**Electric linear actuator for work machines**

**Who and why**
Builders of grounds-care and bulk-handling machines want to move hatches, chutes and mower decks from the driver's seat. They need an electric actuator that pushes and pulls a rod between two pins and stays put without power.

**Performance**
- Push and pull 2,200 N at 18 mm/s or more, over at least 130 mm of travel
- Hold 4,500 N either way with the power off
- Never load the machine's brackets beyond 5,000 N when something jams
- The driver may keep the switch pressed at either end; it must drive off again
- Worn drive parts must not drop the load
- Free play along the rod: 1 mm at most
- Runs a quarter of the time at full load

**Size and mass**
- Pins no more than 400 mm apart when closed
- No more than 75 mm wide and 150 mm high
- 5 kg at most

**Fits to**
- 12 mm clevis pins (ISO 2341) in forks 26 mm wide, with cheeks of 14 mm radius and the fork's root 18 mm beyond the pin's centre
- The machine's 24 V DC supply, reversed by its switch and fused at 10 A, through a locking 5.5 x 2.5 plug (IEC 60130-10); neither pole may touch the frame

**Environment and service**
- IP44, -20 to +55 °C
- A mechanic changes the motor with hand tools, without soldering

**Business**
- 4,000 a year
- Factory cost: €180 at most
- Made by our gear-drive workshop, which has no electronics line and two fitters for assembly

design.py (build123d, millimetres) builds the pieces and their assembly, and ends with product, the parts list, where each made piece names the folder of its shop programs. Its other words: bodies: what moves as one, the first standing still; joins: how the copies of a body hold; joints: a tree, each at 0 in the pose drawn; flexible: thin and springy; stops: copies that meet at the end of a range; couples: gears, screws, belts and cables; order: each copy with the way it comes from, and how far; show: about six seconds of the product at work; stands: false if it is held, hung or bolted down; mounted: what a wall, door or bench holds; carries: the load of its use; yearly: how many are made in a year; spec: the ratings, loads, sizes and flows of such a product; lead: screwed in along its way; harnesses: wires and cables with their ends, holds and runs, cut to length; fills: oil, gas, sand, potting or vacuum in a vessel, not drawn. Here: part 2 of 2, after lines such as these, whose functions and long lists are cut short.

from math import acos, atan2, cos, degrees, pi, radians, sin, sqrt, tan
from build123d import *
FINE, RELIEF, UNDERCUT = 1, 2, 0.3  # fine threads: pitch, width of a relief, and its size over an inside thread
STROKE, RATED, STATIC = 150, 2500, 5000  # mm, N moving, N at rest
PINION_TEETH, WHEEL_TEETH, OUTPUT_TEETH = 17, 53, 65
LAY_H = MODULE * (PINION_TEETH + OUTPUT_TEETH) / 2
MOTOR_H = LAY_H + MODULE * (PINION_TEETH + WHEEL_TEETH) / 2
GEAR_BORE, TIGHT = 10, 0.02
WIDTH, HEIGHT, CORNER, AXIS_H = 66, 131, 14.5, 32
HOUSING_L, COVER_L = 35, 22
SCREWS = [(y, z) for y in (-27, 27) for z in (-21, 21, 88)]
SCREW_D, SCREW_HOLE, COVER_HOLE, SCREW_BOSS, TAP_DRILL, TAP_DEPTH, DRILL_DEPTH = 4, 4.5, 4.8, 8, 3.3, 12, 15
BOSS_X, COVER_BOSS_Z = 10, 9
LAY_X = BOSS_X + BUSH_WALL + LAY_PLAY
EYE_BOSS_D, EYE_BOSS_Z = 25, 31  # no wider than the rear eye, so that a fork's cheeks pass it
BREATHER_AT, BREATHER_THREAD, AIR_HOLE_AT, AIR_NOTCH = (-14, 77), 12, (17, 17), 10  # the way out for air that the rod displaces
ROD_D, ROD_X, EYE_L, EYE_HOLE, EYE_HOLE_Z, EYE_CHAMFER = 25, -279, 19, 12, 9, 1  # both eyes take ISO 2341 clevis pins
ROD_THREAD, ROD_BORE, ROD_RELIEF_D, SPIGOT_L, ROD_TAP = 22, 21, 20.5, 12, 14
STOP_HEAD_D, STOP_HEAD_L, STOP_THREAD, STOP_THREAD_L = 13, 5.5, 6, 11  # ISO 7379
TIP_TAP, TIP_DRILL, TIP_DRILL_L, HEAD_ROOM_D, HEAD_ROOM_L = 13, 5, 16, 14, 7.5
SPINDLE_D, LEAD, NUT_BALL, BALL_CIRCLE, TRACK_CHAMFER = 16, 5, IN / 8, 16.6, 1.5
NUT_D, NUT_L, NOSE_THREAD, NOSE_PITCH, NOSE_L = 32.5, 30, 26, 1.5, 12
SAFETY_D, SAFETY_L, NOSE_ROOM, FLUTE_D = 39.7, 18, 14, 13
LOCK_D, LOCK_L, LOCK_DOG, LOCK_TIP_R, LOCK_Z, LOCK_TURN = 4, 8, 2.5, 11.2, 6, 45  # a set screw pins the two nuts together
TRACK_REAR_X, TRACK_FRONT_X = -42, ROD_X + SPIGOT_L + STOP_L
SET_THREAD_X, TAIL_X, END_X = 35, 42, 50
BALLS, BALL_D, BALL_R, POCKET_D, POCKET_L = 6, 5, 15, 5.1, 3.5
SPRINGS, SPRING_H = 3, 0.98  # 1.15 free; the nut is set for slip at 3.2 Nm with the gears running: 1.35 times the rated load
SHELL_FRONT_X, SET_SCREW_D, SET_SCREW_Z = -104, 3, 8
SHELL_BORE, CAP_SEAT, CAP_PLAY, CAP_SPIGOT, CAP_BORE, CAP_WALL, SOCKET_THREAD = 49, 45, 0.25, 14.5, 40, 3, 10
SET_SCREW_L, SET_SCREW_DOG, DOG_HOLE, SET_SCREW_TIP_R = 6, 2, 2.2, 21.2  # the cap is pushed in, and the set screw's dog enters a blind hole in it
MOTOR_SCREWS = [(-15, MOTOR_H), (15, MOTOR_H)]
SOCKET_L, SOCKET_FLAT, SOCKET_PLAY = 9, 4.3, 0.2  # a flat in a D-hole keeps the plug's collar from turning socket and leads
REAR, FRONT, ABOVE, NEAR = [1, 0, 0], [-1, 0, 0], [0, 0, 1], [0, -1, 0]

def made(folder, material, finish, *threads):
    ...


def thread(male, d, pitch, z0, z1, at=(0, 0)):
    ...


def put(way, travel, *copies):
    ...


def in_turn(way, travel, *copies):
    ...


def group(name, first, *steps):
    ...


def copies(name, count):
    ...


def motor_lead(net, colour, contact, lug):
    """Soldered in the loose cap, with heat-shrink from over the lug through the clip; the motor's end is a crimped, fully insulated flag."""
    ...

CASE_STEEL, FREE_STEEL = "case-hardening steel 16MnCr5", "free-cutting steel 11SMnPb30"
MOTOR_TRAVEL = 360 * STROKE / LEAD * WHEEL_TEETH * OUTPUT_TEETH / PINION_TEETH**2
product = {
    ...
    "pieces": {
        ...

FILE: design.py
        "Safety nut": made("safety_nut", "bronze CuSn12", "bronze", thread(False, NOSE_THREAD, NOSE_PITCH, 0, NOSE_ROOM - 2 * RELIEF),
                           thread(True, ROD_THREAD, FINE, SAFETY_L + SPIGOT_L, SAFETY_L + RELIEF)),
        "Buffer": made("buffer", "rubber PU", "black rubber"),
        "Brake plate": made("brake_plate", "steel C45", "steel"),
        "Brake sleeve": made("brake_sleeve", "mild steel S235", "steel"),
        "Friction disc": made("friction_disc", "phosphor bronze", "bronze"),
        "Centre hub": made("centre_hub", CASE_STEEL, "steel"),
        "Brake hub": made("brake_hub", CASE_STEEL, "steel"),
        "Wrap spring": made("wrap_spring", "spring steel", "steel") | {"flexible": True},
        "Motor pinion": made("motor_pinion", CASE_STEEL, "steel"),
        "Lay shaft": made("lay_shaft", CASE_STEEL, "steel"),
        "Lay wheel": made("lay_wheel", CASE_STEEL, "steel"),
        "Output gear": made("output_gear", CASE_STEEL, "steel"),
        "Clutch plate": made("clutch_plate", CASE_STEEL, "steel"),
        "Motor": {"bought": (motor := "DC motor 48 x 90, 24 V 110 W, stall torque 1.2 Nm, 0.25 Nm at 3000 rpm, with thermal cut-out, shaft cross-drilled"),
                  "finish": "zinc steel", "grams": 650, "threads": [thread(False, SCREW_D, 0.7, 0, -8, (y, 0)) for y, _ in MOTOR_SCREWS]},
        "Motor shaft": {"bought": motor, "finish": "steel", "grams": 25},
        "Ball screw": {"bought": "rolled ball screw 16 x 5, DIN 69051, grade C7, 60 HRC, 305 long, with machined and ground ends",
                       "finish": "steel", "material": "steel", "grams": 350,
                       "threads": [thread(True, GEAR_BORE, FINE, TAIL_X, SET_THREAD_X), thread(False, STOP_THREAD, 1, TRACK_FRONT_X, TRACK_FRONT_X + TIP_TAP)]},
        "Ball nut": {"bought": "ball nut 16 x 5, matched to its screw, balls 3.175, internal returns, nose M26x1.5", "finish": "steel", "material": "steel", "grams": 170,
                     "threads": [thread(True, NOSE_THREAD, NOSE_PITCH, NUT_L + NOSE_L, NUT_L)]},
        "Socket": {"bought": "sealed locking DC panel socket 5.5 x 2.5, 24 V 10 A, with its panel seal", "finish": "black plastic", "grams": 6,
                   "threads": [thread(True, SOCKET_THREAD, 0.75, 0, -SOCKET_L)]},
        "Breather": {"bought": "membrane breather M12x1.5, with its seal", "finish": "black plastic", "grams": 6,
                     "threads": [thread(True, BREATHER_THREAD, 1.5, 0, -8)]},
        "Thrust bearing": {"bought": "needle thrust bearing AXK 1226 with two washers AS 1226", "finish": "steel", "grams": 9},
        "Thrust washer": {"bought": "hardened thrust washer AS 1024", "finish": "steel", "material": "spring steel"},
        "Main bush": {"bought": "flanged bronze bush 12 x 14 x 9", "finish": "bronze", "material": "bronze"},
        "Tail bush": {"bought": "flanged bronze bush 8 x 10 x 6", "finish": "bronze", "material": "bronze"},
        "Lay bush": {"bought": "flanged bronze bush 6 x 8 x 6", "finish": "bronze", "material": "bronze"},
        "Rod seal": {"bought": "double-lip wiper seal 25 x 33 x 8", "finish": "black rubber", "material": "rubber NBR"},
        "Disc spring": {"bought": "disc spring DIN 2093 20 x 10.2 x 0.5", "finish": "blackened steel", "material": "spring steel"},
        "Key": {"bought": "parallel key DIN 6885 A 3 x 3 x 6", "finish": "steel", "material": "steel"},
        "Clutch key": {"bought": "parallel key DIN 6885 A 3 x 3 x 12", "finish": "steel", "material": "steel"},
        "Spring pin": {"bought": "spring pin ISO 8752 2 x 10", "finish": "blackened steel", "material": "spring steel"},
        "Shell O-ring": {"bought": "ORING 51x3.5", "finish": "#2a6f9b rubber"},
        "Tube O-ring": {"bought": "ORING 52x2"},
        "Cap O-ring": {"bought": "ORING 44x2"},
        "Cover screw": {"bought": "ISO4762 M4x30", "finish": "blackened steel"},
        "Motor screw": {"bought": "ISO4762 M4x10"},
        "Set screw": {"bought": "dog-point socket set screw ISO 4028 M3x6", "finish": "blackened steel", "material": "steel",
                      "threads": [thread(True, SET_SCREW_D, 0.5, SET_SCREW_L, SET_SCREW_D / 2)]},
        "Lock screw": {"bought": "dog-point socket set screw ISO 4028 M4x8", "finish": "blackened steel", "material": "steel",
                       "threads": [thread(True, LOCK_D, 0.7, LOCK_L, LOCK_D / 2)]},
        "Stop screw": {"bought": "socket shoulder screw ISO 7379 8 x 12, M6", "finish": "blackened steel", "material": "steel",
                       "threads": [thread(True, STOP_THREAD, 1, 0, -STOP_THREAD_L)]},
        "Dowel": {"bought": "ISO2338 4x12"},
        "Cross pin": {"bought": "hardened dowel pin ISO 8734 5 x 30", "finish": "steel", "material": "steel"},
        "Clutch ball": {"bought": "BALL 5"},
        "Clutch nut": {"bought": "ISO4035 M10x1"},
        "Socket nut": {"bought": "ISO4035 M10x0.75"},
    },
    "bodies": {
        "frame": ["Housing-1"],
        "rotor": ["Motor shaft-1", "Motor pinion-1", "Spring pin-1"],
        "lay": ["Lay shaft-1", "Lay wheel-1", "Key-1"],
        # The loaded brake hub and its disc stand still while the load is lifted, and the gear runs on at overload
        "screw": ["Ball screw-1", "Output gear-1", "Clutch plate-1", "Clutch key-1", "Clutch nut-1", "Centre hub-1", "Cross pin-1",
                  "Wrap spring-1", *copies("Clutch ball", BALLS), *copies("Disc spring", SPRINGS), "Thrust washer-1",
                  *copies("Thrust bearing", 2), *copies("Brake hub", 2), *copies("Friction disc", 2),
                  *copies("Tip guide", 2), "Buffer-1", "Stop screw-1"],
        "rod": ["Push tube-1", "Ball nut-1", "Safety nut-1", "Lock screw-1", "Eye-1"],
    },
    "joins": [
        # Bushes and the spring pin are sold oversize for these seats, and drawn at their nominal size
        *[[copy, "Housing-1", "press"] for copy in ("Main bush-1", "Lay bush-1", "Dowel-1", "Dowel-2")],
        *[[copy, "Cover-1", "press"] for copy in ("Tail bush-1", "Lay bush-2")],
        ["Spring pin-1", "Motor shaft-1", "press"], ["Spring pin-1", "Motor pinion-1", "press"],
        ["Cross pin-1", "Ball screw-1", "press"], ["Lay wheel-1", "Lay shaft-1", "press"],
        ["Wrap spring-1", "Centre hub-1", "clamp"],  # it grips all three hubs one way and slips the other way
        ["Clutch plate-1", "Ball screw-1", "press"],  # drawn on by the thread of the clutch nut
        # Threads that are set, then take threadlocker: the slip torque, the ridge clear in the track, the two eyes parallel
        ["Clutch nut-1", "Ball screw-1", "glue"], ["Ball nut-1", "Safety nut-1", "glue"],
        ["Eye-1", "Push tube-1", "glue"], ["Rear eye-1", "Cover-1", "glue"],
        # Threads that are drawn tight on a sealing threadlocker, which hand tools undo; the protection tube clamps the brake's plates at 30 Nm
        ["Safety nut-1", "Push tube-1", "glue"], ["Retaining ring-1", "Protection tube-1", "glue"],
        ["Stop screw-1", "Ball screw-1", "glue"], ["Lock screw-1", "Safety nut-1", "glue"],
        ["Set screw-1", "Motor shell-1", "glue"], ["Socket nut-1", "Socket-1", "glue"],
        *[[copy, "Housing-1", "glue"] for copy in ("Protection tube-1", "Motor shell-1", *copies("Cover screw", len(SCREWS)))],
        *[[copy, "Motor-1", "glue"] for copy in copies("Motor screw", 2)],
    ],
    "joints": [
        {"name": "motor", "type": "hinge", "on": "frame", "moves": "rotor", "at": [0, 0, AXIS_H + MOTOR_H], "axis": REAR, "range": [0, MOTOR_TRAVEL]},
        {"name": "lay", "type": "hinge", "on": "frame", "moves": "lay", "at": [LAY_X, 0, AXIS_H + LAY_H], "axis": REAR},
        {"name": "screw", "type": "hinge", "on": "frame", "moves": "screw", "at": [BOSS_X, 0, AXIS_H], "axis": REAR},
        {"name": "stroke", "type": "slide", "on": "frame", "moves": "rod", "at": [ROD_X, 0, AXIS_H], "axis": FRONT, "range": [0, STROKE]},
    ],
    "couples": [
        {"follows": "lay", "drive": "motor", "ratio": -PINION_TEETH / WHEEL_TEETH, "between": ["Lay wheel-1", "Motor pinion-1"]},
        {"follows": "screw", "drive": "lay", "ratio": -PINION_TEETH / OUTPUT_TEETH, "between": ["Output gear-1", "Lay shaft-1"]},
        {"follows": "stroke", "drive": "screw", "ratio": LEAD / 360, "between": ["Ball nut-1", "Ball screw-1"]},
    ],
    "stops": [{"joint": "stroke", "at": 0, "between": ["Eye-1", "Tip guide-2"]},
              {"joint": "stroke", "at": STROKE, "between": ["Safety nut-1", "Tip guide-1"]}],
    # Plus on the socket's centre pin extends the rod. The supply reverses, so both poles are insulated from the frame
    "harnesses": [motor_lead("M+", "red", "centre", 0), motor_lead("M-", "black", "outer", 180)],
    "order": [
        {"put": ["Housing-1"]},
        put(REAR, 45, "Main bush-1", "Lay bush-1", "Dowel-1", "Dowel-2"),
        group("nuts", ["Ball nut-1"], put(FRONT, 50, "Safety nut-1")),
        group("spindle", ["Ball screw-1"],
              put(FRONT, 230, "@nuts") | {"lead": LEAD, "at": [0, 0, AXIS_H]},
              put([0, sin(radians(LOCK_TURN)), cos(radians(LOCK_TURN))], 20, "Lock screw-1"),
              *in_turn(FRONT, 30, "Tip guide-1", "Buffer-1", "Tip guide-2", "Stop screw-1"),
              *in_turn(REAR, 105, "Brake plate-1", "Friction disc-1", "Brake hub-1", "Thrust bearing-1", "Centre hub-1"),
              put(ABOVE, 45, "Cross pin-1"),
              # The wrap spring and the second hub start on the chamfers, and go on with a twist that opens the coils
              *in_turn(REAR, 105, "Thrust bearing-2", "Wrap spring-1", "Brake hub-2", "Friction disc-2", "Brake sleeve-1", "Brake plate-2"),
              put(FRONT, 200, "Push tube-1")),
        put(FRONT, 70, "@spindle"),
        group("tube", ["Protection tube-1"], put(REAR, 20, "Tube O-ring-1")),
        put(FRONT, 290, "@tube"),
        *in_turn(FRONT, 45, "Front guide-1", "Rod seal-1", "Retaining ring-1", "Eye-1"),
        group("motor", ["Motor-1", "Motor shaft-1"], put(REAR, 20, "Motor pinion-1"), put(ABOVE, 35, "Spring pin-1")),
        put(FRONT, 330, "@motor"), put(REAR, 60, *copies("Motor screw", 2)),
        group("shell", ["Motor shell-1"], put(REAR, 20, "Shell O-ring-1"), put(FRONT, 20, "Cap O-ring-1")),
        put(FRONT, 310, "@shell"),
        group("cap", ["Cap-1"], put(FRONT, 20, "Socket-1"), put(REAR, 30, "Socket nut-1")),
        # The flags go on with the cap held off; one clockwise turn of the cap then coils both leads inside its skirt before it is pushed in
        put(FRONT, 220, "@cap"), put(NEAR, 20, "Set screw-1"),
        group("lay", ["Lay shaft-1"], *in_turn(FRONT, 20, "Key-1", "Lay wheel-1")),
        put(REAR, 60, "@lay"), {"put": ["Clutch key-1"], "path": [[0, 0, 4], [40, 0, 0]]},
        put(REAR, 40, "Clutch plate-1"), put(REAR, 40, *copies("Clutch ball", BALLS)),
        *in_turn(REAR, 40, "Output gear-1", "Thrust washer-1", *copies("Disc spring", SPRINGS), "Clutch nut-1"),
        group("cover", ["Cover-1"], put(FRONT, 25, "Tail bush-1", "Lay bush-2", "Gasket-1"), put(REAR, 25, "Rear eye-1", "Breather-1")),
        put(REAR, 30, "@cover"), put(REAR, 70, *copies("Cover screw", len(SCREWS))),
    ],
    "show": [{"move": {"motor": MOTOR_TRAVEL}, "seconds": 3}, {"move": {"motor": 0}, "seconds": 3}],
    "stands": False,
    "mounted": ["Rear eye-1"],
    "carries": [{"on": ["Eye-1"], "newtons": RATED, "way": REAR}],
    # Greased for life: the gears and clutch, and the brake, screw, nut and stop
    "fills": [{"in": copy, "of": "lithium grease NLGI 2, without solid lubricants", "litres": 0.015} for copy in ("Housing-1", "Protection tube-1")],
    "spec": {
        "volts": 24, "watts": 110, "ip": 44,  # duty 30%; the machine's supply has the reversing switch, a 10 A fuse and a 10 A plug
        "grams": 4100,
        "size": [HOUSING_L + EYE_BOSS_Z - ROD_X + 2 * EYE_L, WIDTH, HEIGHT],
        "mates": [["Rear eye-1", "clevis pin 12"], ["Eye-1", "clevis pin 12"], ["Socket-1", "DC plug 5.5 x 2.5"]],
        "work": [{"drive": "motor", "by": "motor", "out": "stroke", "travel": STROKE, "newtons": RATED, "rated": 250}],
        "loads": [{"on": "Eye-1", "newtons": STATIC, "way": way, "at": [ROD_X - EYE_HOLE_Z, 0, AXIS_H]} for way in (REAR, FRONT)],
    },
}
